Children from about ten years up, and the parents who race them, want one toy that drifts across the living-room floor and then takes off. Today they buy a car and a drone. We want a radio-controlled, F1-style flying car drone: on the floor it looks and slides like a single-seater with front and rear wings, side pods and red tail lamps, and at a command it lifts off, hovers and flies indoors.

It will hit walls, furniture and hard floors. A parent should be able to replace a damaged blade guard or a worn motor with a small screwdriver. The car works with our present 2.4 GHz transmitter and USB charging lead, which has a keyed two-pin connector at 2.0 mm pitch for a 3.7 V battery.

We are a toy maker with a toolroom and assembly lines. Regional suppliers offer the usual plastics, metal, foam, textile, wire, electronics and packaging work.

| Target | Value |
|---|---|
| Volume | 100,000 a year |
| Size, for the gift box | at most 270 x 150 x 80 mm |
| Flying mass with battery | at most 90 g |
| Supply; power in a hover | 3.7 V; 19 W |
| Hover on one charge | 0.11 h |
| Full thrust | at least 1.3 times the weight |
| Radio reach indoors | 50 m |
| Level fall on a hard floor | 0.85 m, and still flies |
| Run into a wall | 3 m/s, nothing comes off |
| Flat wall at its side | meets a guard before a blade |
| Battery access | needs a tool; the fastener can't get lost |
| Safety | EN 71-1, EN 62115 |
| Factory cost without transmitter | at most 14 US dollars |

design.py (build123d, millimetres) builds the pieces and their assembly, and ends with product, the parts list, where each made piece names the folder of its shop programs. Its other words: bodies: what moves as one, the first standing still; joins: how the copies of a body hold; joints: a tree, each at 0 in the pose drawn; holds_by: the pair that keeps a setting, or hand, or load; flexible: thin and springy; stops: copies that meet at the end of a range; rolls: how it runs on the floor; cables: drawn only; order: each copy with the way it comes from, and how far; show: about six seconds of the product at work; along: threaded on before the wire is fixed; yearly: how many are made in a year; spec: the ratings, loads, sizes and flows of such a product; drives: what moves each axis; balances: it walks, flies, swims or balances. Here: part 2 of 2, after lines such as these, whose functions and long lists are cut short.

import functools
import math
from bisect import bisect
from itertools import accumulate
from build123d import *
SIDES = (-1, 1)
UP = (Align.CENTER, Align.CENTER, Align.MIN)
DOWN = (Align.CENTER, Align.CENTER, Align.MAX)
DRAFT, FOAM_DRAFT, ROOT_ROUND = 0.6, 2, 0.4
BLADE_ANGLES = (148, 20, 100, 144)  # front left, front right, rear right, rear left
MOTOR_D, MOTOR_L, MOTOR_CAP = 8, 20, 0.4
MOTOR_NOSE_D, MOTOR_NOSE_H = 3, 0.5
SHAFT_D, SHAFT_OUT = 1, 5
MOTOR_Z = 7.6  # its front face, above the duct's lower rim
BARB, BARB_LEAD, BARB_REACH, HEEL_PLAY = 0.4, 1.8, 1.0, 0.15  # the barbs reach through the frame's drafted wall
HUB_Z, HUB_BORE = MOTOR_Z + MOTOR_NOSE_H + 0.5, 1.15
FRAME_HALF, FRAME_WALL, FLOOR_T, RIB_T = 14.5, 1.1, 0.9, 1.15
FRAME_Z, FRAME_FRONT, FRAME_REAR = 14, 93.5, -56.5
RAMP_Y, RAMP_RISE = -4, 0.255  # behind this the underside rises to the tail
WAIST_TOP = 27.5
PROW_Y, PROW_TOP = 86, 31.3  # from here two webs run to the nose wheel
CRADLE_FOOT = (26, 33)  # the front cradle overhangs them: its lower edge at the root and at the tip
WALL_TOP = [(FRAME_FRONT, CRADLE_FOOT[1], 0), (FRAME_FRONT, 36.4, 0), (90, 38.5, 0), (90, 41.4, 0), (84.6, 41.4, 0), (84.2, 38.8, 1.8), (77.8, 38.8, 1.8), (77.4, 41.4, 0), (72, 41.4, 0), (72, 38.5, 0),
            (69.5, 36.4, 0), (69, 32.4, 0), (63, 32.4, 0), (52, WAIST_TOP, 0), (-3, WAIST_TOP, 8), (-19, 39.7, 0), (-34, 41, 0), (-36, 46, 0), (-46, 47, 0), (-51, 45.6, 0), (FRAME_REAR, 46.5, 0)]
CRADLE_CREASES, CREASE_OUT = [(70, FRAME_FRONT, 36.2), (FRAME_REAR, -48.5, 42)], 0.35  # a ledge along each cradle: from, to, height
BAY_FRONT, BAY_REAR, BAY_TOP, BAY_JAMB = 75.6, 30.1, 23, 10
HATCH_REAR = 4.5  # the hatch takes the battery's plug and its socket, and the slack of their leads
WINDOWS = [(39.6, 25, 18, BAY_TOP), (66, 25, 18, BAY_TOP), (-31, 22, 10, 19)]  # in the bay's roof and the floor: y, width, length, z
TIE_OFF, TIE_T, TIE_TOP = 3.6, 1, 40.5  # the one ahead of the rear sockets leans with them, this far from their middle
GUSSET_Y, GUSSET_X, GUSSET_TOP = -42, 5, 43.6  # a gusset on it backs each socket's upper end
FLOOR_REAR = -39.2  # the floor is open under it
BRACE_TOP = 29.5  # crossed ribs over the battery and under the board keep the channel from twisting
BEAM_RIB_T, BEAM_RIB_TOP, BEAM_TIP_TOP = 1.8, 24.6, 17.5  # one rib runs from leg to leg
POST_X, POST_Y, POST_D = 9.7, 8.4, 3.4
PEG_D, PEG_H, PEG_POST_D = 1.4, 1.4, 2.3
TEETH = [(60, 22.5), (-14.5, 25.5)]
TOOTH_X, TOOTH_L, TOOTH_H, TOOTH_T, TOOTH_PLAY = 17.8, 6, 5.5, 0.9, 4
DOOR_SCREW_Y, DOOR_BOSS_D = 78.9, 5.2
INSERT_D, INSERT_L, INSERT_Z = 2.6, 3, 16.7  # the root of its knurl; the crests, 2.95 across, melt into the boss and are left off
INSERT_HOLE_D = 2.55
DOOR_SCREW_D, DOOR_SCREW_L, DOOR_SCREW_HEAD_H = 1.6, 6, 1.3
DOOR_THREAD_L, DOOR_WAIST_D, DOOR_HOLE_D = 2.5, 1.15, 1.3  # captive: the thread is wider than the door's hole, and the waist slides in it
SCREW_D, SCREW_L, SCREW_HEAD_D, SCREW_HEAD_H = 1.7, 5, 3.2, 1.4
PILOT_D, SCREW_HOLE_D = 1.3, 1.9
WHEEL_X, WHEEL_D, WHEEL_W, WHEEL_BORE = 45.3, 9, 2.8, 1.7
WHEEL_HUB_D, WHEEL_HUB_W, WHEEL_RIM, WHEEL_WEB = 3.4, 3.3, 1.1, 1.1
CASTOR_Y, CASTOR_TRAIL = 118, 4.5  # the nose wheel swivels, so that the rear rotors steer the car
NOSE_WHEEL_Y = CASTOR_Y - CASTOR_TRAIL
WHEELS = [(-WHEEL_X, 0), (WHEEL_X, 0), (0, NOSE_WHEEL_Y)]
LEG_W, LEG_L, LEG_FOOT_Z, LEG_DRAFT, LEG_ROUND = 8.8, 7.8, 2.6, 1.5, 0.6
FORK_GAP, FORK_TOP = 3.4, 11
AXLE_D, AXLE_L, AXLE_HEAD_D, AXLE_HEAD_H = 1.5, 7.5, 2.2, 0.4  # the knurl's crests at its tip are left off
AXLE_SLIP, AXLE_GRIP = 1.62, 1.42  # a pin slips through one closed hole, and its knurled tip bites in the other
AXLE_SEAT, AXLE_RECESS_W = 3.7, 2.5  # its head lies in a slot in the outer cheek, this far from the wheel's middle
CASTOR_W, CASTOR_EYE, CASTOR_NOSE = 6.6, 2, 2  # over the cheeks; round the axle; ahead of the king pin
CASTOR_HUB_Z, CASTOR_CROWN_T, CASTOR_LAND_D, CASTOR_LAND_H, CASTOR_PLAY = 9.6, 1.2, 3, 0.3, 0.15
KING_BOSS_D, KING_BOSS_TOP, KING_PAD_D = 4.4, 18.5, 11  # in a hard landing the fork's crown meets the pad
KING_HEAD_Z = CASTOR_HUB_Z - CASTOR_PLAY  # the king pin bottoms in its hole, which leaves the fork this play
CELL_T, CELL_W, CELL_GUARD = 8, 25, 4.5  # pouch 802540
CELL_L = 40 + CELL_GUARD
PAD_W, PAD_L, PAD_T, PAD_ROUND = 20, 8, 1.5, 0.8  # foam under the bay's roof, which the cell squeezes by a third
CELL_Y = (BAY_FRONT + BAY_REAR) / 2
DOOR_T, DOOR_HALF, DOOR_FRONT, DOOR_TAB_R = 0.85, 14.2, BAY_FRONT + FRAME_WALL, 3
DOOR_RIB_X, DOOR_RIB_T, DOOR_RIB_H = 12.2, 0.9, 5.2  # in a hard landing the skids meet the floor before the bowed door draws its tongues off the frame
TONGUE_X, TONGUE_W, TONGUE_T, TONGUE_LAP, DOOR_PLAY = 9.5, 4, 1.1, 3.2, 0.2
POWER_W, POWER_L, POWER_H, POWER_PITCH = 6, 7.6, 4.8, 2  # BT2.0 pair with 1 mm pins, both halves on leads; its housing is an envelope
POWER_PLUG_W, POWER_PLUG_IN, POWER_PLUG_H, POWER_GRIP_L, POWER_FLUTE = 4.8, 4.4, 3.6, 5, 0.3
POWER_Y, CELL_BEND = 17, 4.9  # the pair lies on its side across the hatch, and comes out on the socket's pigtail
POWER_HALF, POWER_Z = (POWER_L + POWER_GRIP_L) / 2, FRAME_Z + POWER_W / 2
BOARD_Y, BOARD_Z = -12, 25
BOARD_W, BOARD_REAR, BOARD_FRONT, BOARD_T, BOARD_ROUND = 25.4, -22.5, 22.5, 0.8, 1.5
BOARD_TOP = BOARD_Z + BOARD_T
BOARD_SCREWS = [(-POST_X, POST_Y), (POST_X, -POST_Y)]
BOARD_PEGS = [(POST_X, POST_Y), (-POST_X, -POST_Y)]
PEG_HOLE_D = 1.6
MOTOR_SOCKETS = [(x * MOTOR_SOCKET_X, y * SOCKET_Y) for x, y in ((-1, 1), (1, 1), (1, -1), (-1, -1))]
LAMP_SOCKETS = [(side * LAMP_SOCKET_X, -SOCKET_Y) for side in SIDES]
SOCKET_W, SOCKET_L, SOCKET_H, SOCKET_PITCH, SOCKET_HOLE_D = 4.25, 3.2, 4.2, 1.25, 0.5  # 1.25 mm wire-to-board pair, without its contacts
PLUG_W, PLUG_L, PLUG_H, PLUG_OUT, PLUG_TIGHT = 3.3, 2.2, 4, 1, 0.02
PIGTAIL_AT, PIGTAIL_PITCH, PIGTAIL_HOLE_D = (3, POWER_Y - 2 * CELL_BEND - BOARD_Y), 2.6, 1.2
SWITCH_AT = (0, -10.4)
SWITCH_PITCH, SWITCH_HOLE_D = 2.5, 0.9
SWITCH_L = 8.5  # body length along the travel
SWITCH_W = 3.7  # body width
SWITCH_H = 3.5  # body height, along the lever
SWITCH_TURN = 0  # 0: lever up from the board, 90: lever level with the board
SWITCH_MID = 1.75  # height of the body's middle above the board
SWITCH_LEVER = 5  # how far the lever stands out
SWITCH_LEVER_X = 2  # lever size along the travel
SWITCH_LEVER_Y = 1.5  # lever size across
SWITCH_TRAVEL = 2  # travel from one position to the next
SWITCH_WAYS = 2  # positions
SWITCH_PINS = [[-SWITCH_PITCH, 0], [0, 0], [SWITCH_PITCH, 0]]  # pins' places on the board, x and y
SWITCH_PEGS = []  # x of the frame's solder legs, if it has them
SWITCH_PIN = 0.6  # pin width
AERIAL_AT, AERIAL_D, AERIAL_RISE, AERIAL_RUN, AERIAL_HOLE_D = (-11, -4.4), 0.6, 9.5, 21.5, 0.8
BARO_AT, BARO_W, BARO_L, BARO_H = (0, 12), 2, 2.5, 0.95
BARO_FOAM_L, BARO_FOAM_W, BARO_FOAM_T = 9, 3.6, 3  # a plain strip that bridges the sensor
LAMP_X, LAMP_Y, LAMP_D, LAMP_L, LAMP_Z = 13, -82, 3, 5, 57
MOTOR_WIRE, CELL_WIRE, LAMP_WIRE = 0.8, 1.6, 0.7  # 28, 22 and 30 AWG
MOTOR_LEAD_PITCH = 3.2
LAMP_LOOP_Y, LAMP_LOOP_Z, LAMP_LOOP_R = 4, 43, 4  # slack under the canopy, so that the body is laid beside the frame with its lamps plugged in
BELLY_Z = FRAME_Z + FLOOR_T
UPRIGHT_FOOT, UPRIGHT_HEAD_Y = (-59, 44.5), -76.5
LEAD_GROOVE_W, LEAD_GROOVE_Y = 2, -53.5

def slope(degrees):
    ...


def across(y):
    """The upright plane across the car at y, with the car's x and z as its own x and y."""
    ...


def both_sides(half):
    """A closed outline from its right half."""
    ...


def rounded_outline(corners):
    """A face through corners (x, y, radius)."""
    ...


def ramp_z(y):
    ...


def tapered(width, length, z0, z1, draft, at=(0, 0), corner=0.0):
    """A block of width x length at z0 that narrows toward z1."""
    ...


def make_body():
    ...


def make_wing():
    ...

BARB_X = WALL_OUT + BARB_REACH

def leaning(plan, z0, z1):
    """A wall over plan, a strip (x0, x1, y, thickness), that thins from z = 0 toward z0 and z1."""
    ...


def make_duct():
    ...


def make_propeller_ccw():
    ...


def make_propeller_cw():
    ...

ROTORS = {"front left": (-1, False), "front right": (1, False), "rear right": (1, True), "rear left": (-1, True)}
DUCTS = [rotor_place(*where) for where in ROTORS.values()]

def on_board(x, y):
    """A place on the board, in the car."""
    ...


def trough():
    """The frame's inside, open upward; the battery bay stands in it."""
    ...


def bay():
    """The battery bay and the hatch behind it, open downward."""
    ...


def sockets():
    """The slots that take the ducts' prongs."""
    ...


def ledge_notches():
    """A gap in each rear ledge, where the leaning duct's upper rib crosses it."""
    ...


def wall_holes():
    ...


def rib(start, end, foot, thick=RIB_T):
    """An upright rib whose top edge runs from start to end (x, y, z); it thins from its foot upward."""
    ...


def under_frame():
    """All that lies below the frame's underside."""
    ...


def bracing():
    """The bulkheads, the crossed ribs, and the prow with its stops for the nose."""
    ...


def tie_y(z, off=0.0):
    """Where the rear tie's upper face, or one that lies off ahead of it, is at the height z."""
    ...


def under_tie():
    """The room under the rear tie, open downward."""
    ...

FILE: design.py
def axle_hole(seat):
    """Across a fork from its +x side, where the pin's head bears at seat."""
    with BuildPart(mode=Mode.PRIVATE) as hole:
        with BuildSketch(Plane.XY):
            Polygon((-LEG_W / 2 - 0.5, 0), (-LEG_W / 2 - 0.5, AXLE_GRIP / 2), (-FORK_GAP / 2 - 0.4, AXLE_GRIP / 2), (-FORK_GAP / 2, AXLE_SLIP / 2), (seat - 0.2, AXLE_SLIP / 2),
                    (seat + 0.1, AXLE_SLIP / 2 + 0.2), (seat + 0.1, 0), align=None)
        revolve(axis=Axis.X)
    return Pos(0, 0, WHEEL_D / 2) * hole.part


def axle_core():
    """The hole for a side wheel's pin, and the slot for its head."""
    with BuildPart(mode=Mode.PRIVATE) as core:
        with BuildSketch(Plane.YZ.offset(AXLE_SEAT)):
            with Locations((0, WHEEL_D / 2 - 2)):
                SlotCenterToCenter(4, AXLE_RECESS_W, rotation=90)
        extrude(amount=2)
        add(axle_hole(AXLE_SEAT))
    return core.part


def leg():
    """The right fork, which hangs from the cross beam."""
    with BuildPart(mode=Mode.PRIVATE) as fork:
        add(tapered(LEG_W, LEG_L, FRAME_Z, LEG_FOOT_Z, LEG_DRAFT, corner=LEG_ROUND))
        chamfer(fork.faces().sort_by(Axis.Z)[0].edges(), 0.45)
        add(tapered(FORK_GAP + 0.3, LEG_L + 2, LEG_FOOT_Z - 1, FORK_TOP, 1), mode=Mode.SUBTRACT)
        add(tapered(FORK_GAP, LEG_L - 2 * FRAME_WALL, FORK_TOP - 1, FRAME_Z - 0.2, 1), mode=Mode.SUBTRACT)
        add(axle_core(), mode=Mode.SUBTRACT)
    return Pos(WHEEL_X, 0, 0) * fork.part


def post(x, y, top, diameter):
    foot = FRAME_Z + ramp_z(y + diameter)
    return Pos(x, y, foot) * Cone(diameter / 2 + (top - foot) * slope(DRAFT), diameter / 2, top - foot, align=UP, mode=Mode.PRIVATE)


def tooth(side, y, z):
    """A shelf under two ramps."""
    root, shelf = FRAME_HALF - 0.1, z + TOOTH_T
    parts = [([(root, z), (TOOTH_X, z), (TOOTH_X, shelf), (root, shelf)], y - TOOTH_L / 2, TOOTH_L)]
    parts += [([(root, shelf), (TOOTH_X, shelf), (root, z + TOOTH_H)], at, TOOTH_T) for at in (y - TOOTH_L / 2, y + TOOTH_L / 2 - TOOTH_T)]
    return [Solid.extrude(Face(Wire.make_polygon([(side * x, at, up) for x, up in outline])), (0, length, 0)) for outline, at, length in parts]


def make_frame():
    beam_half, prow = WHEEL_X + LEG_W / 2, PROW_Y + RIB_T / 2
    with BuildPart() as frame:
        with BuildSketch(Plane.YZ):
            add(rounded_outline([(FRAME_REAR, FRAME_Z + ramp_z(FRAME_REAR), 0), (RAMP_Y, FRAME_Z, 0), (prow, FRAME_Z, 0), (prow, CRADLE_FOOT[0], 0), *WALL_TOP]))
        extrude(amount=FRAME_HALF, both=True)
        add(tapered(2 * FRAME_HALF + 0.5, LEG_L + 1.4, FRAME_Z, WAIST_TOP, 0.8))  # pads at the cross beam's root
        for y0, y1, z in CRADLE_CREASES:
            with BuildSketch(across(y1)):
                Polygon(*both_sides([(FRAME_HALF - 0.1, z - 2.5), (FRAME_HALF + CREASE_OUT, z - 0.3), (FRAME_HALF - 0.1, z)]), align=None)
            extrude(amount=y1 - y0)
        add(ledge_notches(), mode=Mode.SUBTRACT)
        add(trough(), mode=Mode.SUBTRACT)
        # windows for air, and the slot for the switch's lever
        for y, width, length, z in WINDOWS:
            with BuildSketch(Plane.XY.offset(z - 1)):
                with Locations((0, y)):
                    RectangleRounded(width, length, 2)
            extrude(amount=6, mode=Mode.SUBTRACT)
        add(wall_holes(), mode=Mode.SUBTRACT)
        with Locations((*on_board(*SWITCH_AT), FRAME_Z)):
            Box(SWITCH_LEVER_X + SWITCH_TRAVEL + 1, SWITCH_LEVER_Y + 1, BOARD_Z - FRAME_Z, align=UP, mode=Mode.SUBTRACT)
        add(bracing())
        with BuildSketch(Plane.YZ):  # the rear tie, which is hollowed from below
            Polygon((tie_y(BOARD_Z), BOARD_Z), (FLOOR_REAR, FRAME_Z), (FLOOR_REAR, TIE_TOP), (tie_y(TIE_TOP), TIE_TOP), align=None)
        extrude(amount=FRAME_HALF - FRAME_WALL / 2, both=True)
        # posts for the board, the boss for the door's screw, and the king pin's boss on its pad
        add([post(*on_board(*at), BOARD_Z, POST_D) for at in BOARD_SCREWS] + [post(*on_board(*at), BOARD_Z, PEG_POST_D) for at in BOARD_PEGS])
        add([post(0, DOOR_SCREW_Y, INSERT_Z + INSERT_L, DOOR_BOSS_D), post(0, CASTOR_Y, KING_BOSS_TOP, KING_BOSS_D), post(0, CASTOR_Y, BELLY_Z, KING_PAD_D)])
        with Locations(*[(*on_board(*at), BOARD_Z) for at in BOARD_PEGS]):
            Cone(PEG_D / 2, PEG_D / 2 - 0.1, PEG_H, align=UP)
        add([under_frame(), under_tie(), bay(), *sockets()], mode=Mode.SUBTRACT)
        # cross beam out to the side legs
        with BuildSketch(Plane.XY.offset(FRAME_Z)):
            RectangleRounded(2 * beam_half, LEG_L, LEG_ROUND)
        extrude(amount=FLOOR_T)
        with BuildPart(mode=Mode.PRIVATE) as web:
            with BuildSketch(Plane.XZ):
                Polygon(*both_sides([(beam_half - 1.5, BELLY_Z), (WHEEL_X - 1, BEAM_TIP_TOP), (FRAME_HALF + 5, BEAM_RIB_TOP)]), align=None)
            extrude(amount=BEAM_RIB_T, both=True)
            add(Pos(0, 0, BELLY_Z) * leaning((-beam_half, beam_half, 0, BEAM_RIB_T), 0, BEAM_RIB_TOP), mode=Mode.INTERSECT)
        add(web.part)
        fork = leg()
        add([fork, fork.mirror(Plane.YZ)] + [part for side in SIDES for y, z in TEETH for part in tooth(side, y, z)])
        add(pilots_above() + pilots_below(), mode=Mode.SUBTRACT)
    return frame.part


def pilots_above():
    """The holes for the board's screws and the door's insert."""
    screws = [Pos(*on_board(*at), BOARD_Z) * Cone(PILOT_D / 2 - 0.02, PILOT_D / 2 + 0.04, SCREW_L, align=DOWN, mode=Mode.PRIVATE) for at in BOARD_SCREWS]
    return [*screws, Pos(0, DOOR_SCREW_Y, INSERT_Z) * Cylinder(INSERT_HOLE_D / 2, INSERT_L, align=UP, mode=Mode.PRIVATE)]


def pilots_below():
    """The room that the door's screw drops back into, and the king pin's hole with its lead-in."""
    return [Pos(0, DOOR_SCREW_Y, FRAME_Z - 1) * Cone(SCREW_HOLE_D / 2 + 0.15, SCREW_HOLE_D / 2, INSERT_Z - FRAME_Z + 1, align=UP, mode=Mode.PRIVATE),
            Pos(0, CASTOR_Y, FRAME_Z - 1) * Cylinder(AXLE_GRIP / 2, KING_HEAD_Z + AXLE_L - FRAME_Z + 1, align=UP, mode=Mode.PRIVATE),
            Pos(0, CASTOR_Y, FRAME_Z) * Cone(AXLE_GRIP / 2 + 0.2, AXLE_GRIP / 2 - 0.05, 0.4, align=UP, mode=Mode.PRIVATE)]


def make_castor():
    """The nose wheel's fork; z is its king pin, and the floor is z = 0. The frame bears on the small land round the pin."""
    crown, axle = FRAME_Z - CASTOR_LAND_H, (-CASTOR_TRAIL, WHEEL_D / 2)
    length, rear = CASTOR_TRAIL + CASTOR_EYE + CASTOR_NOSE + 0.4, axle[0] - CASTOR_EYE
    with BuildPart() as fork:
        add(tapered(CASTOR_W + 0.3, length, crown, axle[1] - CASTOR_EYE - 1, 1, at=(0, CASTOR_NOSE + 0.2 - length / 2), corner=1.2))
        with BuildSketch(Plane.YZ):
            Polygon((rear - 1, crown), (rear - 1, axle[1] - 0.5), (rear + 0.8, axle[1] - CASTOR_EYE), (axle[0] + CASTOR_EYE * 0.6, axle[1] - CASTOR_EYE), (CASTOR_NOSE + 1, CASTOR_HUB_Z + 0.5), (CASTOR_NOSE + 1, crown), align=None)
        extrude(amount=CASTOR_W, both=True, mode=Mode.INTERSECT)
        add(tapered(FORK_GAP + 0.35, 3 * length, 1, crown - CASTOR_CROWN_T, DRAFT), mode=Mode.SUBTRACT)
        with Locations((0, 0, CASTOR_HUB_Z)):
            Cone(FORK_GAP / 2 + 0.2, FORK_GAP / 2 + 0.3, crown - CASTOR_HUB_Z, align=UP)
        with Locations((0, 0, crown)):
            Cone(CASTOR_LAND_D / 2 + 0.1, CASTOR_LAND_D / 2 - 0.1, CASTOR_LAND_H, align=UP)
        add([king_hole(), castor_axle_hole()], mode=Mode.SUBTRACT)
    return fork.part


def king_hole():
    return Pos(0, 0, CASTOR_HUB_Z) * Cylinder(AXLE_SLIP / 2, FRAME_Z - CASTOR_HUB_Z, align=UP, mode=Mode.PRIVATE)


def castor_axle_hole():
    return Pos(0, -CASTOR_TRAIL, 0) * axle_hole(CASTOR_W / 2)


def make_door():
    """Its upper face is z = 0. It is closed under the soft cell; two tongues hook over the frame's floor, and a captive screw shuts it."""
    rear, hook = HATCH_REAR + DOOR_PLAY, FLOOR_T + DOOR_PLAY
    with BuildPart() as door:
        with BuildSketch():
            add(rounded_outline(both_sides([(DOOR_HALF, DOOR_FRONT, 2), (DOOR_HALF, rear, 2)])))
            with Locations((0, DOOR_SCREW_Y - DOOR_TAB_R)):
                SlotOverall(4 * DOOR_TAB_R, 2 * DOOR_TAB_R, rotation=90)
            with Locations((0, DOOR_SCREW_Y)):
                Circle(DOOR_HOLE_D / 2, mode=Mode.SUBTRACT)
        extrude(amount=-DOOR_T)
        for side in SIDES:
            with BuildSketch(Plane.YZ.offset(side * TONGUE_X)):
                Polygon((rear + TONGUE_T, 0), (rear + TONGUE_T, hook + TONGUE_T), (HATCH_REAR - TONGUE_LAP, hook + TONGUE_T), (HATCH_REAR - TONGUE_LAP, hook + 0.3), (HATCH_REAR - TONGUE_LAP + 0.6, hook),
                        (rear, hook), (rear, 0), align=None)
            extrude(amount=TONGUE_W / 2, both=True)
            with Locations((side * (FRAME_HALF - FRAME_WALL - DOOR_PLAY - DOOR_T / 2), rear + 6, 0)):  # ribs that centre it in the hatch
                Box(DOOR_T, 6, 1, align=UP)
        # skids that carry the cell, and meet in front at the screw
        for side in SIDES:
            start, end = Vector(side * DOOR_RIB_X, rear + 1), Vector(side * (DOOR_TAB_R - DOOR_RIB_T / 2 - 0.2), DOOR_SCREW_Y)
            with BuildPart(mode=Mode.PRIVATE) as skid:
                add(rib((start.X, start.Y, DOOR_RIB_H), (end.X, end.Y, DOOR_RIB_H), 0, DOOR_RIB_T))
                with BuildSketch(Plane.YZ):
                    Polygon((start.Y, 0), (start.Y + 20, DOOR_RIB_H + 0.2), (end.Y - 22, DOOR_RIB_H + 0.2), (end.Y, 0), align=None)
                extrude(amount=DOOR_HALF, both=True, mode=Mode.INTERSECT)
            add(skid.part.mirror(Plane.XY.offset(-DOOR_T / 2)))
    return door.part


def make_wheel():
    hub, tread, web, rim = WHEEL_HUB_W / 2, WHEEL_W / 2, WHEEL_WEB / 2, WHEEL_D / 2
    with BuildPart() as wheel:
        with BuildSketch(Plane.XZ):
            face = [(WHEEL_BORE / 2, hub - 0.1, 0), (WHEEL_BORE / 2 + 0.1, hub, 0), (WHEEL_HUB_D / 2, hub, 0), (WHEEL_HUB_D / 2 + 0.2, web, ROOT_ROUND),
                    (rim - WHEEL_RIM - 0.2, web, ROOT_ROUND), (rim - WHEEL_RIM, tread, 0), (rim - 0.03, tread, 0.5)]
            add(rounded_outline([*face, (rim, 0, 0), *[(r, -z, c) for r, z, c in reversed(face)]]))
        revolve(axis=Axis.Z)
    return wheel.part


# ---------------------------------------------------------------- board and bought parts

def pins(at, pitch, count):
    return [(at[0] + (k - (count - 1) / 2) * pitch, at[1]) for k in range(count)]


def make_board():
    """Its underside is z = 0, and the origin lies in the middle of its posts."""
    holes = [(BOARD_SCREWS, SCREW_HOLE_D), (BOARD_PEGS, PEG_HOLE_D), (pins(PIGTAIL_AT, PIGTAIL_PITCH, 2), PIGTAIL_HOLE_D), (pins(SWITCH_AT, SWITCH_PITCH, 3), SWITCH_HOLE_D), ([AERIAL_AT], AERIAL_HOLE_D),
             ([p for at in MOTOR_SOCKETS + LAMP_SOCKETS for p in pins(at, SOCKET_PITCH, 2)], SOCKET_HOLE_D)]
    with BuildPart() as board:
        with BuildSketch():
            with Locations((0, (BOARD_FRONT + BOARD_REAR) / 2)):
                RectangleRounded(BOARD_W, BOARD_FRONT - BOARD_REAR, BOARD_ROUND)
            for places, diameter in holes:
                with Locations(*places):
                    Circle(diameter / 2, mode=Mode.SUBTRACT)
        extrude(amount=BOARD_T)
    return board.part


def make_baro_foam():
    with BuildPart() as pad:
        with BuildSketch():
            RectangleRounded(BARO_FOAM_L, BARO_FOAM_W, PAD_ROUND)
        extrude(amount=BARO_FOAM_T)
    return pad.part


def make_battery_pad():
    with BuildPart() as pad:
        with BuildSketch():
            RectangleRounded(PAD_W, PAD_L, PAD_ROUND)
        extrude(amount=PAD_T)
    return pad.part


def make_baro():
    with BuildPart() as sensor:
        Box(BARO_W, BARO_L, BARO_H, align=UP)
    return sensor.part


def make_motor_can():
    with BuildPart() as can:
        Cylinder(MOTOR_D / 2, MOTOR_L, align=DOWN)
        fillet(can.edges().group_by(Axis.Z)[-1], 0.4)
        Cylinder(MOTOR_NOSE_D / 2, MOTOR_NOSE_H, align=UP)
        with Locations((0, 0, -MOTOR_L)):
            Cylinder(MOTOR_D / 2 - 0.5, MOTOR_CAP, align=UP, mode=Mode.SUBTRACT)
        with PolarLocations(MOTOR_D * 0.3, 3, 90):
            Hole(0.35, 0.6)
        with Locations((0, 0, MOTOR_NOSE_H)):
            Hole(SHAFT_D / 2 + 0.03, MOTOR_L - 1.5)
    return can.part


def make_motor_shaft():
    with BuildPart() as shaft:
        with Locations((0, 0, SHAFT_OUT)):
            Cylinder(SHAFT_D / 2, SHAFT_OUT + MOTOR_L - 3, align=DOWN)
        chamfer(shaft.edges().group_by(Axis.Z)[-1], 0.1)
    return shaft.part


def make_cell():
    with BuildPart() as cell:
        with Locations((0, CELL_GUARD / 2, 0)):
            Box(CELL_W, CELL_L - CELL_GUARD, CELL_T, align=UP)
        fillet(cell.edges().filter_by(Axis.Y), 1.5)
        fillet(cell.faces().sort_by(Axis.Y)[-1].edges(), 0.8)
    return cell.part


def make_cell_guard():
    with BuildPart() as guard:
        with Locations((0, (CELL_GUARD - CELL_L) / 2, CELL_T / 2)):
            Box(CELL_W - 1.5, CELL_GUARD, CELL_T - 2)
        fillet(guard.faces().sort_by(Axis.Y)[0].edges(), 0.5)
    return guard.part


def make_socket():
    with BuildPart() as socket:
        Box(SOCKET_W, SOCKET_L, SOCKET_H, align=UP)
        with Locations((0, 0, SOCKET_H + PLUG_OUT)):
            Box(PLUG_W - PLUG_TIGHT, PLUG_L - PLUG_TIGHT, PLUG_H, align=DOWN, mode=Mode.SUBTRACT)
            with Locations((0, PLUG_L / 2, 0)):  # keyway
                Box(1, 1.2, PLUG_H, align=DOWN, mode=Mode.SUBTRACT)
        with GridLocations(SOCKET_PITCH, 0, 2, 1):
            Cylinder(SOCKET_HOLE_D / 2 - 0.05, BOARD_T + 0.8, align=DOWN)
    return socket.part


def make_plug():
    with BuildPart() as plug:
        Box(PLUG_W, PLUG_L, PLUG_H, align=DOWN)
        Box(SOCKET_W, PLUG_L, PLUG_OUT - 0.3, align=DOWN)
        with Locations((0, PLUG_L / 2, 0)):  # key
            Box(0.9, 0.9, PLUG_H, align=DOWN)
    return plug.part


def make_power_socket():
    """Its mouth is x = 0, and faces +x."""
    with BuildPart() as socket:
        with Locations((-POWER_L / 2, 0, 0)):
            Box(POWER_L, POWER_H, POWER_W)
        with Locations((-POWER_PLUG_IN / 2, 0, 0)):
            Box(POWER_PLUG_IN, POWER_PLUG_H - PLUG_TIGHT, POWER_PLUG_W - PLUG_TIGHT, mode=Mode.SUBTRACT)
            with Locations((0, POWER_PLUG_H / 2, 0)):  # keyway
                Box(POWER_PLUG_IN, 1.4, 1.3, mode=Mode.SUBTRACT)
    return socket.part


def make_power_plug():
    """Its shoulder is x = 0; behind it is a fluted grip for finger and thumb."""
    with BuildPart() as plug:
        with Locations((-POWER_PLUG_IN / 2, 0, 0)):
            Box(POWER_PLUG_IN, POWER_PLUG_H, POWER_PLUG_W)
            with Locations((0, POWER_PLUG_H / 2, 0)):  # key
                Box(POWER_PLUG_IN, 1, 1.2)
        with Locations((POWER_GRIP_L / 2, 0, 0)):
            Box(POWER_GRIP_L, POWER_H, POWER_W)
            with GridLocations(POWER_GRIP_L / 3, POWER_H, 3, 2):
                Cylinder(POWER_FLUTE, POWER_W, mode=Mode.SUBTRACT)
    return plug.part

def make_switch_body():
    run = SWITCH_TRAVEL * (SWITCH_WAYS - 1)
    with BuildPart() as body:
        with Locations(Location((0, 0, SWITCH_MID), (SWITCH_TURN, 0, 0))):
            Box(SWITCH_L - 0.4, SWITCH_W - 0.4, SWITCH_H)  # base
            with Locations((0, 0, 0.4)):
                Box(SWITCH_L, SWITCH_W, SWITCH_H - 0.8)  # steel frame folded round it
            with Locations((0, 0, SWITCH_H / 2)):
                Box(SWITCH_LEVER_X + run + 0.2, SWITCH_LEVER_Y + 0.2, 2, mode=Mode.SUBTRACT)
        with Locations(*[(x, y, -1.2) for x, y in SWITCH_PINS]):
            Box(SWITCH_PIN, 0.4, 4)
        for x in SWITCH_PEGS:
            with Locations((x, 0, -1)):
                Box(0.3, 1.1, 4)
    return body.part


def make_switch_lever():
    with BuildPart() as lever:  # drawn at the -x end of its travel
        with Locations(Location((-SWITCH_TRAVEL * (SWITCH_WAYS - 1) / 2, 0, SWITCH_MID), (SWITCH_TURN, 0, 0))):
            with Locations((0, 0, SWITCH_H / 2 - 0.95)):
                Box(SWITCH_LEVER_X, SWITCH_LEVER_Y, SWITCH_LEVER + 0.95, align=(Align.CENTER, Align.CENTER, Align.MIN))
    return lever.part


def make_aerial():
    """A quarter wave at 2.4 GHz: 31 mm above the board."""
    with BuildPart() as aerial:
        with BuildLine(Plane.YZ):
            FilletPolyline((0, -BOARD_T - 0.5), (0, AERIAL_RISE), (-AERIAL_RUN, AERIAL_RISE), radius=2)
        with BuildSketch(Plane.XY.offset(-BOARD_T - 0.5)):
            Circle(AERIAL_D / 2)
        sweep()
    return aerial.part


def make_lamp():
    with BuildPart() as lamp:
        Cylinder(LAMP_D / 2, LAMP_L, align=DOWN)
        fillet(lamp.edges().group_by(Axis.Z)[0], LAMP_D / 2 - 0.2)
    return lamp.part


def make_axle():
    """The underside of its head is z = 0."""
    with BuildPart() as pin:
        Cylinder(AXLE_D / 2, AXLE_L, align=DOWN)
        chamfer(pin.edges().group_by(Axis.Z)[0], 0.15)
        Cylinder(AXLE_HEAD_D / 2, AXLE_HEAD_H, align=UP)
    return pin.part


def pan_head_screw(diameter, shank, head):
    """shank: its outline (radius, z) from the tip up to the head."""
    with BuildPart() as screw:
        with BuildSketch(Plane.XZ):
            Polygon((0, shank[0][1]), *shank, (SCREW_HEAD_D / 2, 0), (SCREW_HEAD_D / 2, head - 0.65), (1.05, head), (0, head), align=None)
        revolve(axis=Axis.Z)
        with Locations((0, 0, head)):
            Box(diameter, 0.4, 0.8, align=DOWN, mode=Mode.SUBTRACT)
            Box(0.4, diameter, 0.8, align=DOWN, mode=Mode.SUBTRACT)
    return screw.part


def make_screw():
    return pan_head_screw(SCREW_D, [(0.15, -SCREW_L), (SCREW_D / 2, 0.8 * SCREW_D - SCREW_L), (SCREW_D / 2, 0)], SCREW_HEAD_H)


def make_door_screw():
    thread, waist, neck = DOOR_SCREW_D / 2, DOOR_WAIST_D / 2, DOOR_THREAD_L - DOOR_SCREW_L
    return pan_head_screw(DOOR_SCREW_D, [(waist, -DOOR_SCREW_L), (thread, 0.2 - DOOR_SCREW_L), (thread, neck), (waist, neck), (waist, 0)], DOOR_SCREW_HEAD_H)


def make_insert():
    with BuildPart() as insert:
        Cylinder(INSERT_D / 2, INSERT_L, align=DOWN)
        Hole(DOOR_SCREW_D / 2)
    return insert.part


POWER_MOUTH = (POWER_L - POWER_HALF, POWER_Y, POWER_Z)
PLUG_TOP = BOARD_TOP + SOCKET_H + PLUG_OUT
SOCKET_PLACES = [Location((*on_board(x, y), 0), (0, 0, 0 if y > 0 else 180)) for x, y in MOTOR_SOCKETS + LAMP_SOCKETS]
PROPELLERS = [place * Location((0, 0, HUB_Z), (0, 0, angle)) for place, angle in zip(DUCTS, BLADE_ANGLES)]

if __name__ == "__main__":
    duct, can, shaft, wheel, axle = make_duct(), make_motor_can(), make_motor_shaft(), make_wheel(), make_axle()
    clockwise, anticlockwise = make_propeller_cw(), make_propeller_ccw()
    socket, plug, lamp, screw = make_socket(), make_plug(), make_lamp(), make_screw()
    switch_place = Location((*on_board(*SWITCH_AT), BOARD_Z), (180, 0, 0))
    assembly = Compound(children=[
        make_frame(),  # Frame-1
        make_body(),  # Body-1
        make_wing(),  # Rear wing-1
        *[place * duct for place in DUCTS],  # Duct
        *[place * Pos(0, 0, MOTOR_Z) * can for place in DUCTS],  # Motor can
        *[place * Pos(0, 0, MOTOR_Z) * shaft for place in DUCTS],  # Motor shaft
        *[place * clockwise for place in PROPELLERS[0::2]],  # Propeller CW
        *[place * anticlockwise for place in PROPELLERS[1::2]],  # Propeller CCW
        *[Location((x, y, WHEEL_D / 2), (0, 90, 0)) * wheel for x, y in WHEELS],  # Wheel
        *[Location((side * (WHEEL_X + AXLE_SEAT), 0, WHEEL_D / 2), (0, side * 90, 0)) * axle for side in SIDES],  # Axle
        Location((CASTOR_W / 2, NOSE_WHEEL_Y, WHEEL_D / 2), (0, 90, 0)) * axle,  # Axle-3
        Location((0, CASTOR_Y, KING_HEAD_Z), (180, 0, 0)) * axle,  # Axle-4
        Pos(0, CASTOR_Y, 0) * make_castor(),  # Castor fork-1
        Pos(0, BOARD_Y, BOARD_Z) * make_board(),  # Control board-1
        *[place * Pos(0, 0, BOARD_TOP) * socket for place in SOCKET_PLACES],  # Socket
        *[place * Pos(0, 0, PLUG_TOP) * plug for place in SOCKET_PLACES],  # Plug
        Pos(*POWER_MOUTH) * make_power_socket(),  # Battery socket-1
        Pos(*POWER_MOUTH) * make_power_plug(),  # Battery plug-1
        switch_place * make_switch_body(),  # Switch body-1
        switch_place * make_switch_lever(),  # Switch lever-1
        Pos(*on_board(*AERIAL_AT), BOARD_TOP) * make_aerial(),  # Aerial-1
        Pos(*on_board(*BARO_AT), BOARD_TOP) * make_baro(),  # Pressure sensor-1
        Pos(*on_board(*BARO_AT), BOARD_TOP) * make_baro_foam(),  # Sensor foam-1
        *[Pos(side * LAMP_X, LAMP_Y, LAMP_Z) * lamp for side in SIDES],  # Lamp
        Pos(0, CELL_Y, BAY_TOP - PAD_T) * make_battery_pad(),  # Battery pad-1
        Pos(0, CELL_Y, FRAME_Z) * make_cell(),  # Battery cell-1
        Pos(0, CELL_Y, FRAME_Z) * make_cell_guard(),  # Battery protection-1
        Pos(0, 0, FRAME_Z) * make_door(),  # Battery door-1
        *[Pos(*on_board(*at), BOARD_TOP) * screw for at in BOARD_SCREWS],  # Screw
        Pos(0, DOOR_SCREW_Y, INSERT_Z + INSERT_L) * make_insert(),  # Insert-1
        Location((0, DOOR_SCREW_Y, FRAME_Z - DOOR_T), (180, 0, 0)) * make_door_screw(),  # Door screw-1
    ])


# ---------------------------------------------------------------- wiring

def motor_lead(k, pole):
    """From the motor's end cap through the pod's slot, the arm and the frame's wall, and over the bulkhead to its plug."""
    side, rear = list(ROTORS.values())[k]
    y, (sx, sy) = pole * MOTOR_WIRE / 2, on_board(*MOTOR_SOCKETS[k])
    cap, tip = MOTOR_Z - MOTOR_L + MOTOR_CAP, BARB_X + BARB_LEAD
    in_duct = [((0, pole * MOTOR_LEAD_PITCH / 2, cap), (0, 0, -1)), ((2.5, pole * 0.9, cap - 2.5), (1, -pole * 0.22, 0)), ((5, y, cap), (0, 0, 1)), ((5, y, -6.5), (0, 0, 1)),
               ((8.5, y, -3), (1, 0, 0)), ((tip + 1.5, y, -3), (1, 0, 0)), ((tip + 5.5, y, 1), (0, 0, 1))]
    way = [(tuple((DUCTS[k] * Pos(p)).position), tuple((DUCTS[k] * Pos(d)).position - DUCTS[k].position)) for p, d in in_duct]
    off = (-pole if rear else pole) * SOCKET_PITCH / 2
    if rear:
        way += [((side * 6 + off, GUSSET_Y + 2, TIE_TOP + 1.6), (0, 1, 0)), ((sx + off, sy, PLUG_TOP + 3), (0, 0, -1))]
    else:
        way += [((side * 6.2 + off, BAY_FRONT, BRACE_TOP + 1), (0, -1, 0)), ((sx + off, sy + 18, BRACE_TOP + 1), (0, -1, 0)), ((sx + off, sy + 3.5, PLUG_TOP + 4), (0, -1, 0))]
    return way + [((sx + off, sy, PLUG_TOP), (0, 0, -1))]


def lamp_lead(side, pole):
    """From the lamp down the upright's slope, through the waist's groove and round a loop of slack to its plug."""
    off, (sx, sy) = pole * 0.4, on_board(*LAMP_SOCKETS[side > 0])
    x, pin, y, z, r = sx + off, sx + pole * SOCKET_PITCH / 2, LAMP_LOOP_Y, LAMP_LOOP_Z, LAMP_LOOP_R
    return [((side * LAMP_X + off, LAMP_Y, LAMP_Z), (0, 0, 1)), ((side * LAMP_X + off, LAMP_Y + 3, LAMP_Z + 3), (0, 1, 0)), ((side * LAMP_X + off, UPRIGHT_HEAD_Y + 3, LAMP_Z + 3), (0, 1, 0)),
            ((side * 16.4 + off, -68, 55.2 + off * side), (0, 0.7, -0.7)), ((side * 16.6 + off, -60, 49.6 + off * side), (0, 1, -0.4)), ((side * 14.4, LEAD_GROOVE_Y + off - 0.4, 48.6), (-side, 0.5, -0.2)),
            ((side * 12, LEAD_GROOVE_Y + off, 45), (0, 0, -1)), ((side * 8.5, LEAD_GROOVE_Y + off + 0.5, 41.5), (-side, 0.4, 0)), ((x, -44, 44), (0, 1, 0.4)), ((x, sy, z + r), (0, 1, 0)),
            ((x, y, z + r), (0, 1, 0)), ((x, y + r, z), (0, 0, -1)), ((x, y, z - r), (0, -1, 0)), ((pin, sy + r, z - r), (0, -1, 0)), ((pin, sy, z - 2 * r), (0, 0, -1)), ((pin, sy, PLUG_TOP), (0, 0, -1))]


def half_loop(end, pole):
    """Out of the plug (end 1) or the socket (end -1), and back beside it."""
    x, z, r = end * POWER_HALF, POWER_Z - pole * POWER_PITCH / 2, CELL_BEND
    return [((x, POWER_Y, z), (end, 0, 0)), ((x + end * r, POWER_Y + end * r, z), (0, end, 0)), ((x, POWER_Y + 2 * end * r, z), (-end, 0, 0))]


def cell_lead(pole):
    """From the plug to the cell's protection board."""
    way, face = half_loop(1, pole), CELL_Y - CELL_L / 2
    x, y, z = way[-1][0]
    turn = math.acos(1 - (face - y) / CELL_BEND)
    return [*way, ((x - CELL_BEND * math.sin(turn), face, z), (-math.cos(turn), math.sin(turn), 0))]


def pigtail(pole):
    """From the socket up into the board, where it is soldered and a bead of glue takes the pull."""
    way, x = half_loop(-1, pole), PIGTAIL_AT[0] + pole * PIGTAIL_PITCH / 2
    _, y, z = way[-1][0]
    radius = CELL_BEND + (pole + 1) * POWER_PITCH / 2
    return [*way, ((x - radius, y, z), (1, 0, 0)), ((x, y, z + radius), (0, 0, 1)), ((x, y, BOARD_Z), (0, 0, 1))]


def cable(diameter, colour, way):
    return {"d": diameter, "finish": f"{colour} pvc", "through": [["frame", [round(v, 2) for v in at], [round(v, 3) for v in heading]] for at, heading in way]}


PROPELLER_OF = ["Propeller CW-1", "Propeller CCW-1", "Propeller CW-2", "Propeller CCW-2"]
WHEEL_NAMES = ["left wheel", "right wheel", "nose wheel"]
ROTOR_AXES = [list((place * Pos(0, 0, 1)).position - place.position) for place in DUCTS]
MOTOR = "coreless motor 8 x 20, shaft 1, 3.7 V, 45000 rpm"  # two of each direction, with long leads and a plug, under one name
BATTERY = "lithium polymer pouch cell 802540, 3.7 V, 600 mAh, 25C, with 15 A protection board and thermistor"
SWITCH = "slide switch SPDT, 8.5 x 3.7, 2 mm travel, lever 5"
SPIN = {f"{name} rotor": 1 if k % 2 else -1 for k, name in enumerate(ROTORS)}


def spun(*turns):
    """The four rotors after so many turns each."""
    return {name: way * 360 * n for (name, way), n in zip(SPIN.items(), turns)}


product = {
    "name": "F1-style flying car drone",
    "yearly": 100000,
    "pieces": {
        "Frame": {"folder": "frame", "material": "ABS", "finish": "#1c1c1c plastic"},
        "Body": {"folder": "body", "material": "foam", "finish": "#f2f2f2 foam"},  # expanded polypropylene
        "Rear wing": {"folder": "rear_wing", "material": "foam", "finish": "#262626 foam"},  # expanded polypropylene
        "Duct": {"folder": "duct", "material": "PP", "finish": "#1c1c1c plastic"},  # the thin ring bends in a crash, and is changed by pinching its prongs
        "Propeller CW": {"folder": "propeller_cw", "material": "PA6", "finish": "#1c1c1c plastic"},
        "Propeller CCW": {"folder": "propeller_ccw", "material": "PA6", "finish": "#1c1c1c plastic"},
        "Wheel": {"folder": "wheel", "material": "acetal (POM)", "finish": "#1c1c1c plastic"},
        "Castor fork": {"folder": "castor_fork", "material": "acetal (POM)", "finish": "#1c1c1c plastic"},
        "Battery door": {"folder": "battery_door", "material": "PP", "finish": "#1c1c1c plastic"},
        "Control board": {"folder": "control_board", "material": "FR4", "finish": "red"},
        "Sensor foam": {"folder": "sensor_foam", "material": "foam", "finish": "dark grey foam"},  # open-cell polyurethane
        "Battery pad": {"folder": "battery_pad", "material": "foam", "finish": "dark grey foam"},
        "Motor can": {"bought": MOTOR, "material": "steel, nickel plated", "finish": "nickel", "grams": 4.66},
        "Motor shaft": {"bought": MOTOR, "material": "stainless steel", "finish": "steel", "grams": 0.18},
        "Axle": {"bought": "flat head pin 1.5 x 7.5, knurled tip", "material": "steel, nickel plated", "finish": "nickel", "grams": 0.11},
        "Screw": {"bought": "TAPPING 1.7x5"},
        "Insert": {"bought": "INSERT M1.6x3"},
        "Door screw": {"bought": "captive screw M1.6 x 6, cross-recessed pan head, waisted, thread 2.5", "material": "zinc steel", "finish": "zinc steel", "grams": 0.12,
                       "threads": [{"male": True, "d": DOOR_SCREW_D, "pitch": 0.35, "from": [0, 0, DOOR_THREAD_L - DOOR_SCREW_L], "to": [0, 0, -DOOR_SCREW_L]}]},
        "Socket": {"bought": "wire-to-board socket, 2 pins at 1.25 mm, keyed, 2.5 A", "material": "PA6", "finish": "ivory plastic", "grams": 0.07},
        "Plug": {"bought": "wire-to-board plug, 2 pins at 1.25 mm, keyed, 2.5 A", "material": "PA6", "finish": "white plastic", "grams": 0.04},
        "Battery socket": {"bought": "battery socket BT2.0, 2 solid pins at 2.0 mm, keyed, 9 A, on a pigtail", "material": "PA6", "finish": "white plastic", "grams": 0.25},
        "Battery plug": {"bought": "battery plug BT2.0, 2 pins at 2.0 mm, keyed, 9 A", "material": "PA6", "finish": "white plastic", "grams": 0.2},
        "Switch body": {"bought": SWITCH, "material": "zinc steel", "finish": "zinc steel", "grams": 0.24},
        "Switch lever": {"bought": SWITCH, "material": "pom", "finish": "black plastic", "grams": 0.04},
        "Aerial": {"bought": "wire aerial 2.4 GHz, 31 mm", "material": "copper", "finish": "white plastic", "grams": 0.05, "flexible": True},
        "Pressure sensor": {"bought": "pressure sensor BMP280, 2.0 x 2.5", "material": "steel", "finish": "steel", "grams": 0.01},
        "Lamp": {"bought": "red LED 3 mm, flangeless, 2 V 10 mA, on leads", "material": "epoxy", "finish": "red clear", "grams": 0.1},
        "Battery cell": {"bought": BATTERY, "material": "foil pouch, lithium polymer", "finish": "silver foil", "grams": 14.2},
        "Battery protection": {"bought": BATTERY, "material": "circuit board under polyimide tape", "finish": "yellow tape", "grams": 0.8},
    },
    "bodies": {
        "frame": ["Frame-1"],
        **{f"{name} rotor": [f"Motor shaft-{k + 1}", PROPELLER_OF[k]] for k, name in enumerate(ROTORS)},
        "castor": ["Castor fork-1", "Axle-3"],
        **{name: [f"Wheel-{k + 1}"] for k, name in enumerate(WHEEL_NAMES)},
        "switch": ["Switch lever-1"],
    },
    "joins": [
        *[[f"Duct-{k}", "Frame-1", "snap"] for k in range(1, 5)],
        *[[f"Motor can-{k}", f"Duct-{k}", how] for k in range(1, 5) for how in ("press", "snap")],
        *[[f"Motor shaft-{k + 1}", name, "press"] for k, name in enumerate(PROPELLER_OF)],
        *[[f"Axle-{k}", "Frame-1", "press"] for k in (1, 2, 4)],
        ["Axle-3", "Castor fork-1", "press"],
        *[[f"Socket-{k}", "Control board-1", "solder"] for k in range(1, 7)],
        *[[f"Plug-{k}", f"Socket-{k}", "press"] for k in range(1, 7)],
        *[[name, "Control board-1", "solder"] for name in ("Switch body-1", "Aerial-1", "Pressure sensor-1")],
        ["Battery plug-1", "Battery socket-1", "press"],
        ["Sensor foam-1", "Control board-1", "glue"],  # a drop under each end; the strip has no adhesive film, so the sensor breathes through it
        ["Battery pad-1", "Frame-1", "glue"],
        ["Insert-1", "Frame-1", "press"],  # knurled and set hot
        ["Body-1", "Frame-1", "snap"],
        ["Rear wing-1", "Body-1", "glue"],  # contact cement on primed foam
        *[[f"Lamp-{k}", "Body-1", "glue"] for k in (1, 2)],
    ],
    "joints": [
        *[{"name": f"{name} rotor", "type": "hinge", "on": "frame", "moves": f"{name} rotor", "at": list((DUCTS[k] * Pos(0, 0, MOTOR_Z)).position), "axis": ROTOR_AXES[k]} for k, name in enumerate(ROTORS)],
        {"name": "castor", "type": "hinge", "on": "frame", "moves": "castor", "at": [0, CASTOR_Y, FRAME_Z], "axis": [0, 0, 1]},
        *[{"name": name, "type": "hinge", "on": "frame" if x else "castor", "moves": name, "at": [x, y, WHEEL_D / 2], "axis": [1, 0, 0]} for name, (x, y) in zip(WHEEL_NAMES, WHEELS)],
        {"name": "switch", "type": "slide", "on": "frame", "moves": "switch", "at": [*on_board(*SWITCH_AT), BOARD_Z - SWITCH_H], "axis": [1, 0, 0], "range": [0, SWITCH_TRAVEL], "holds_by": ["Switch lever-1", "Switch body-1"]},
    ],
    "stops": [{"joint": "switch", "at": end, "between": ["Switch lever-1", "Switch body-1"]} for end in (0, SWITCH_TRAVEL)],
    # Direct drive: at 3.7 V and 2 A the propeller turns at 34,400 rpm and gives 0.3 N; the four lift 113 g after the lean.
    "drives": [{"joint": f"{name} rotor", "by": [f"Motor can-{k + 1}", f"Motor shaft-{k + 1}"], "rated": 0.0015, "peak": 0.0048, "speed": 206000, "brake": False} for k, name in enumerate(ROTORS)],
    "balances": True,  # it flies
    "rolls": {"along": [0, 1, 0], "wheels": [[name, f"Wheel-{k + 1}"] for k, name in enumerate(WHEEL_NAMES)]},
    # Supply rails
    #   VCELL, 3.7 V, 5 A in a hover and 8 A at full thrust: from the protected cell (15 A) through its red and black leads, the 9 A plug and the pigtail to J1.
    #   VSW, 3.7 V, 55 mA: from VCELL through the slide switch SW1.
    #   +3V0, 3.0 V, 55 mA: from VSW through the regulator U1, for the controller U2, the sensors, the receiver and the lamps.
    #   VBAT, 3.7 V, 8 A, for the motors: from VCELL through the main switch Q5 (35 A), which U2 holds on. With SW1 off it is dead, even if a motor's switch has failed short.
    # Loads and inputs
    #   Motors front left, front right, rear right, rear left, 2 A each at full thrust: the 60 A switches Q1 to Q4 with flyback diodes, the 2.5 A plugs J2 to J5, a pair of leads through each duct's arm.
    #   A blocked rotor draws up to 7 A. Each motor has a 5 milliohm shunt on an analogue input of U2, which cuts it at 3 A after 0.1 s,
    #   and a resettable fuse (F1 to F4: holds 3 A cold and 2 A at 60 C, trips at 6 A) that cuts it without the controller.
    #   Tail lamps, 9 mA each: two outputs of U2 through 100 ohms, a plug each, a black pair down each upright.
    #   Motion sensor U3 and pressure sensor U5 (I2C), receiver U4 (SPI) with its wire aerial, and the battery's divider: on the board, with no cable.
    #   There is no brake, encoder, fan or stop button. The firmware, which is no part of this design, also cuts the motors on the transmitter's stop, on a lost signal and on a flat cell.
    "cables": [
        *[cable(MOTOR_WIRE, colour, motor_lead(k, pole)) for k in range(4) for pole, colour in zip(SIDES, ("white", "black") if k % 2 else ("red", "blue"))],
        *[cable(LAMP_WIRE, "black", lamp_lead(side, pole)) for side in SIDES for pole in SIDES],
        *[cable(CELL_WIRE, colour, lead(pole)) for lead in (cell_lead, pigtail) for pole, colour in zip(SIDES, ("red", "black"))],
    ],
    "order": [
        {"put": ["Frame-1"]},
        {"put": ["Insert-1"], "from": [0, 0, 1], "travel": 28},
        {"put": ["Battery pad-1"], "from": [0, 0, -1], "travel": 22},
        {"put": ["Castor fork-1"], "from": [0, 0, -1], "travel": 10},
        {"put": ["Axle-4"], "from": [0, 0, -1], "travel": 16},
        *[step for k, side in ((1, -1), (2, 1), (3, 1)) for step in (
            {"put": [f"Wheel-{k}"], "from": [0, 0, -1], "travel": 10}, {"put": [f"Axle-{k}"], "from": [side, 0, 0], "travel": 10})],
        {"group": "board", "steps": [
            {"put": ["Control board-1"]},
            {"put": ["Pressure sensor-1"], "from": [0, 0, 1], "travel": 5},
            {"put": [f"Socket-{k}" for k in range(1, 7)] + ["Aerial-1"], "from": [0, 0, 1], "travel": 8},
            {"put": ["Switch body-1", "Switch lever-1"], "from": [0, 0, -1], "travel": 8},
            {"put": ["Sensor foam-1"], "from": [0, 0, 1], "travel": 10}]},
        {"put": ["@board"], "from": [0, 0, 1], "travel": 40},
        {"put": ["Screw-1", "Screw-2"], "from": [0, 0, 1], "travel": 30},
        *[step for k, (side, rear) in enumerate(ROTORS.values()) for step in (
            {"group": f"duct {k + 1}", "steps": [{"put": [f"Duct-{k + 1}"]}, {"put": [f"Motor can-{k + 1}", f"Motor shaft-{k + 1}"], "from": ROTOR_AXES[k], "travel": 25}]},
            {"put": [f"@duct {k + 1}"], "from": [side, 0, 0], "travel": 45})],
        # Each plug hangs on its leads. A motor's leads are laid into the pod's slit and the arm, and its plug goes through the frame's socket ahead of the prongs.
        {"put": [f"Plug-{k}" for k in range(1, 7)], "from": [0, 0, 1], "travel": 25},
        # The lamps are plugged in while the finished body lies beside the frame.
        {"group": "shell", "steps": [
            {"put": ["Body-1"]},
            {"put": ["Lamp-1", "Lamp-2"], "from": [0, 0, 1], "travel": 15},
            {"put": ["Rear wing-1"], "from": [0, 0, 1], "travel": 10}]},
        {"put": ["@shell"], "from": [0, 0, 1], "travel": 60},
        *[{"put": [name], "from": ROTOR_AXES[k], "travel": 35} for k, name in enumerate(PROPELLER_OF)],
        # The socket hangs out of the hatch on its pigtail, and the cell on the plug's leads: the two are joined there, and tucked in.
        {"group": "connector", "steps": [{"put": ["Battery socket-1"]}, {"put": ["Battery plug-1"], "from": [1, 0, 0], "travel": 6}]},
        {"put": ["@connector"], "from": [0, 0, -1], "travel": 18},
        {"put": ["Battery cell-1", "Battery protection-1"], "from": [0, 0, -1], "travel": 25},
        {"put": ["Battery door-1"], "path": [[0, TONGUE_LAP + 0.3, 0], [0, 0, -18]]},
        {"put": ["Door screw-1"], "from": [0, 0, -1], "travel": 20},  # it forms its own way through the door once, and then stays in it
    ],
    "show": [
        {"move": {"switch": SWITCH_TRAVEL}, "seconds": 0.4},
        {"light": True, "seconds": 0.3},
        {"move": spun(2, 2, 2, 2), "seconds": 1},
        {"move": {"roll": 200, **spun(5, 5, 9, 9)}, "seconds": 2},
        {"move": {"roll": 220, "castor": 40, **spun(6, 6, 13, 10)}, "seconds": 0.7},
        {"move": {"roll": 240, "castor": 0, **spun(7, 7, 14, 14)}, "seconds": 0.7},
        {"move": spun(14, 14, 21, 21), "seconds": 1.3, "steady": True},
    ],
    "spec": {"grams": 76, "volts": 3.7, "watts": 19, "run_hours": 0.11},
}
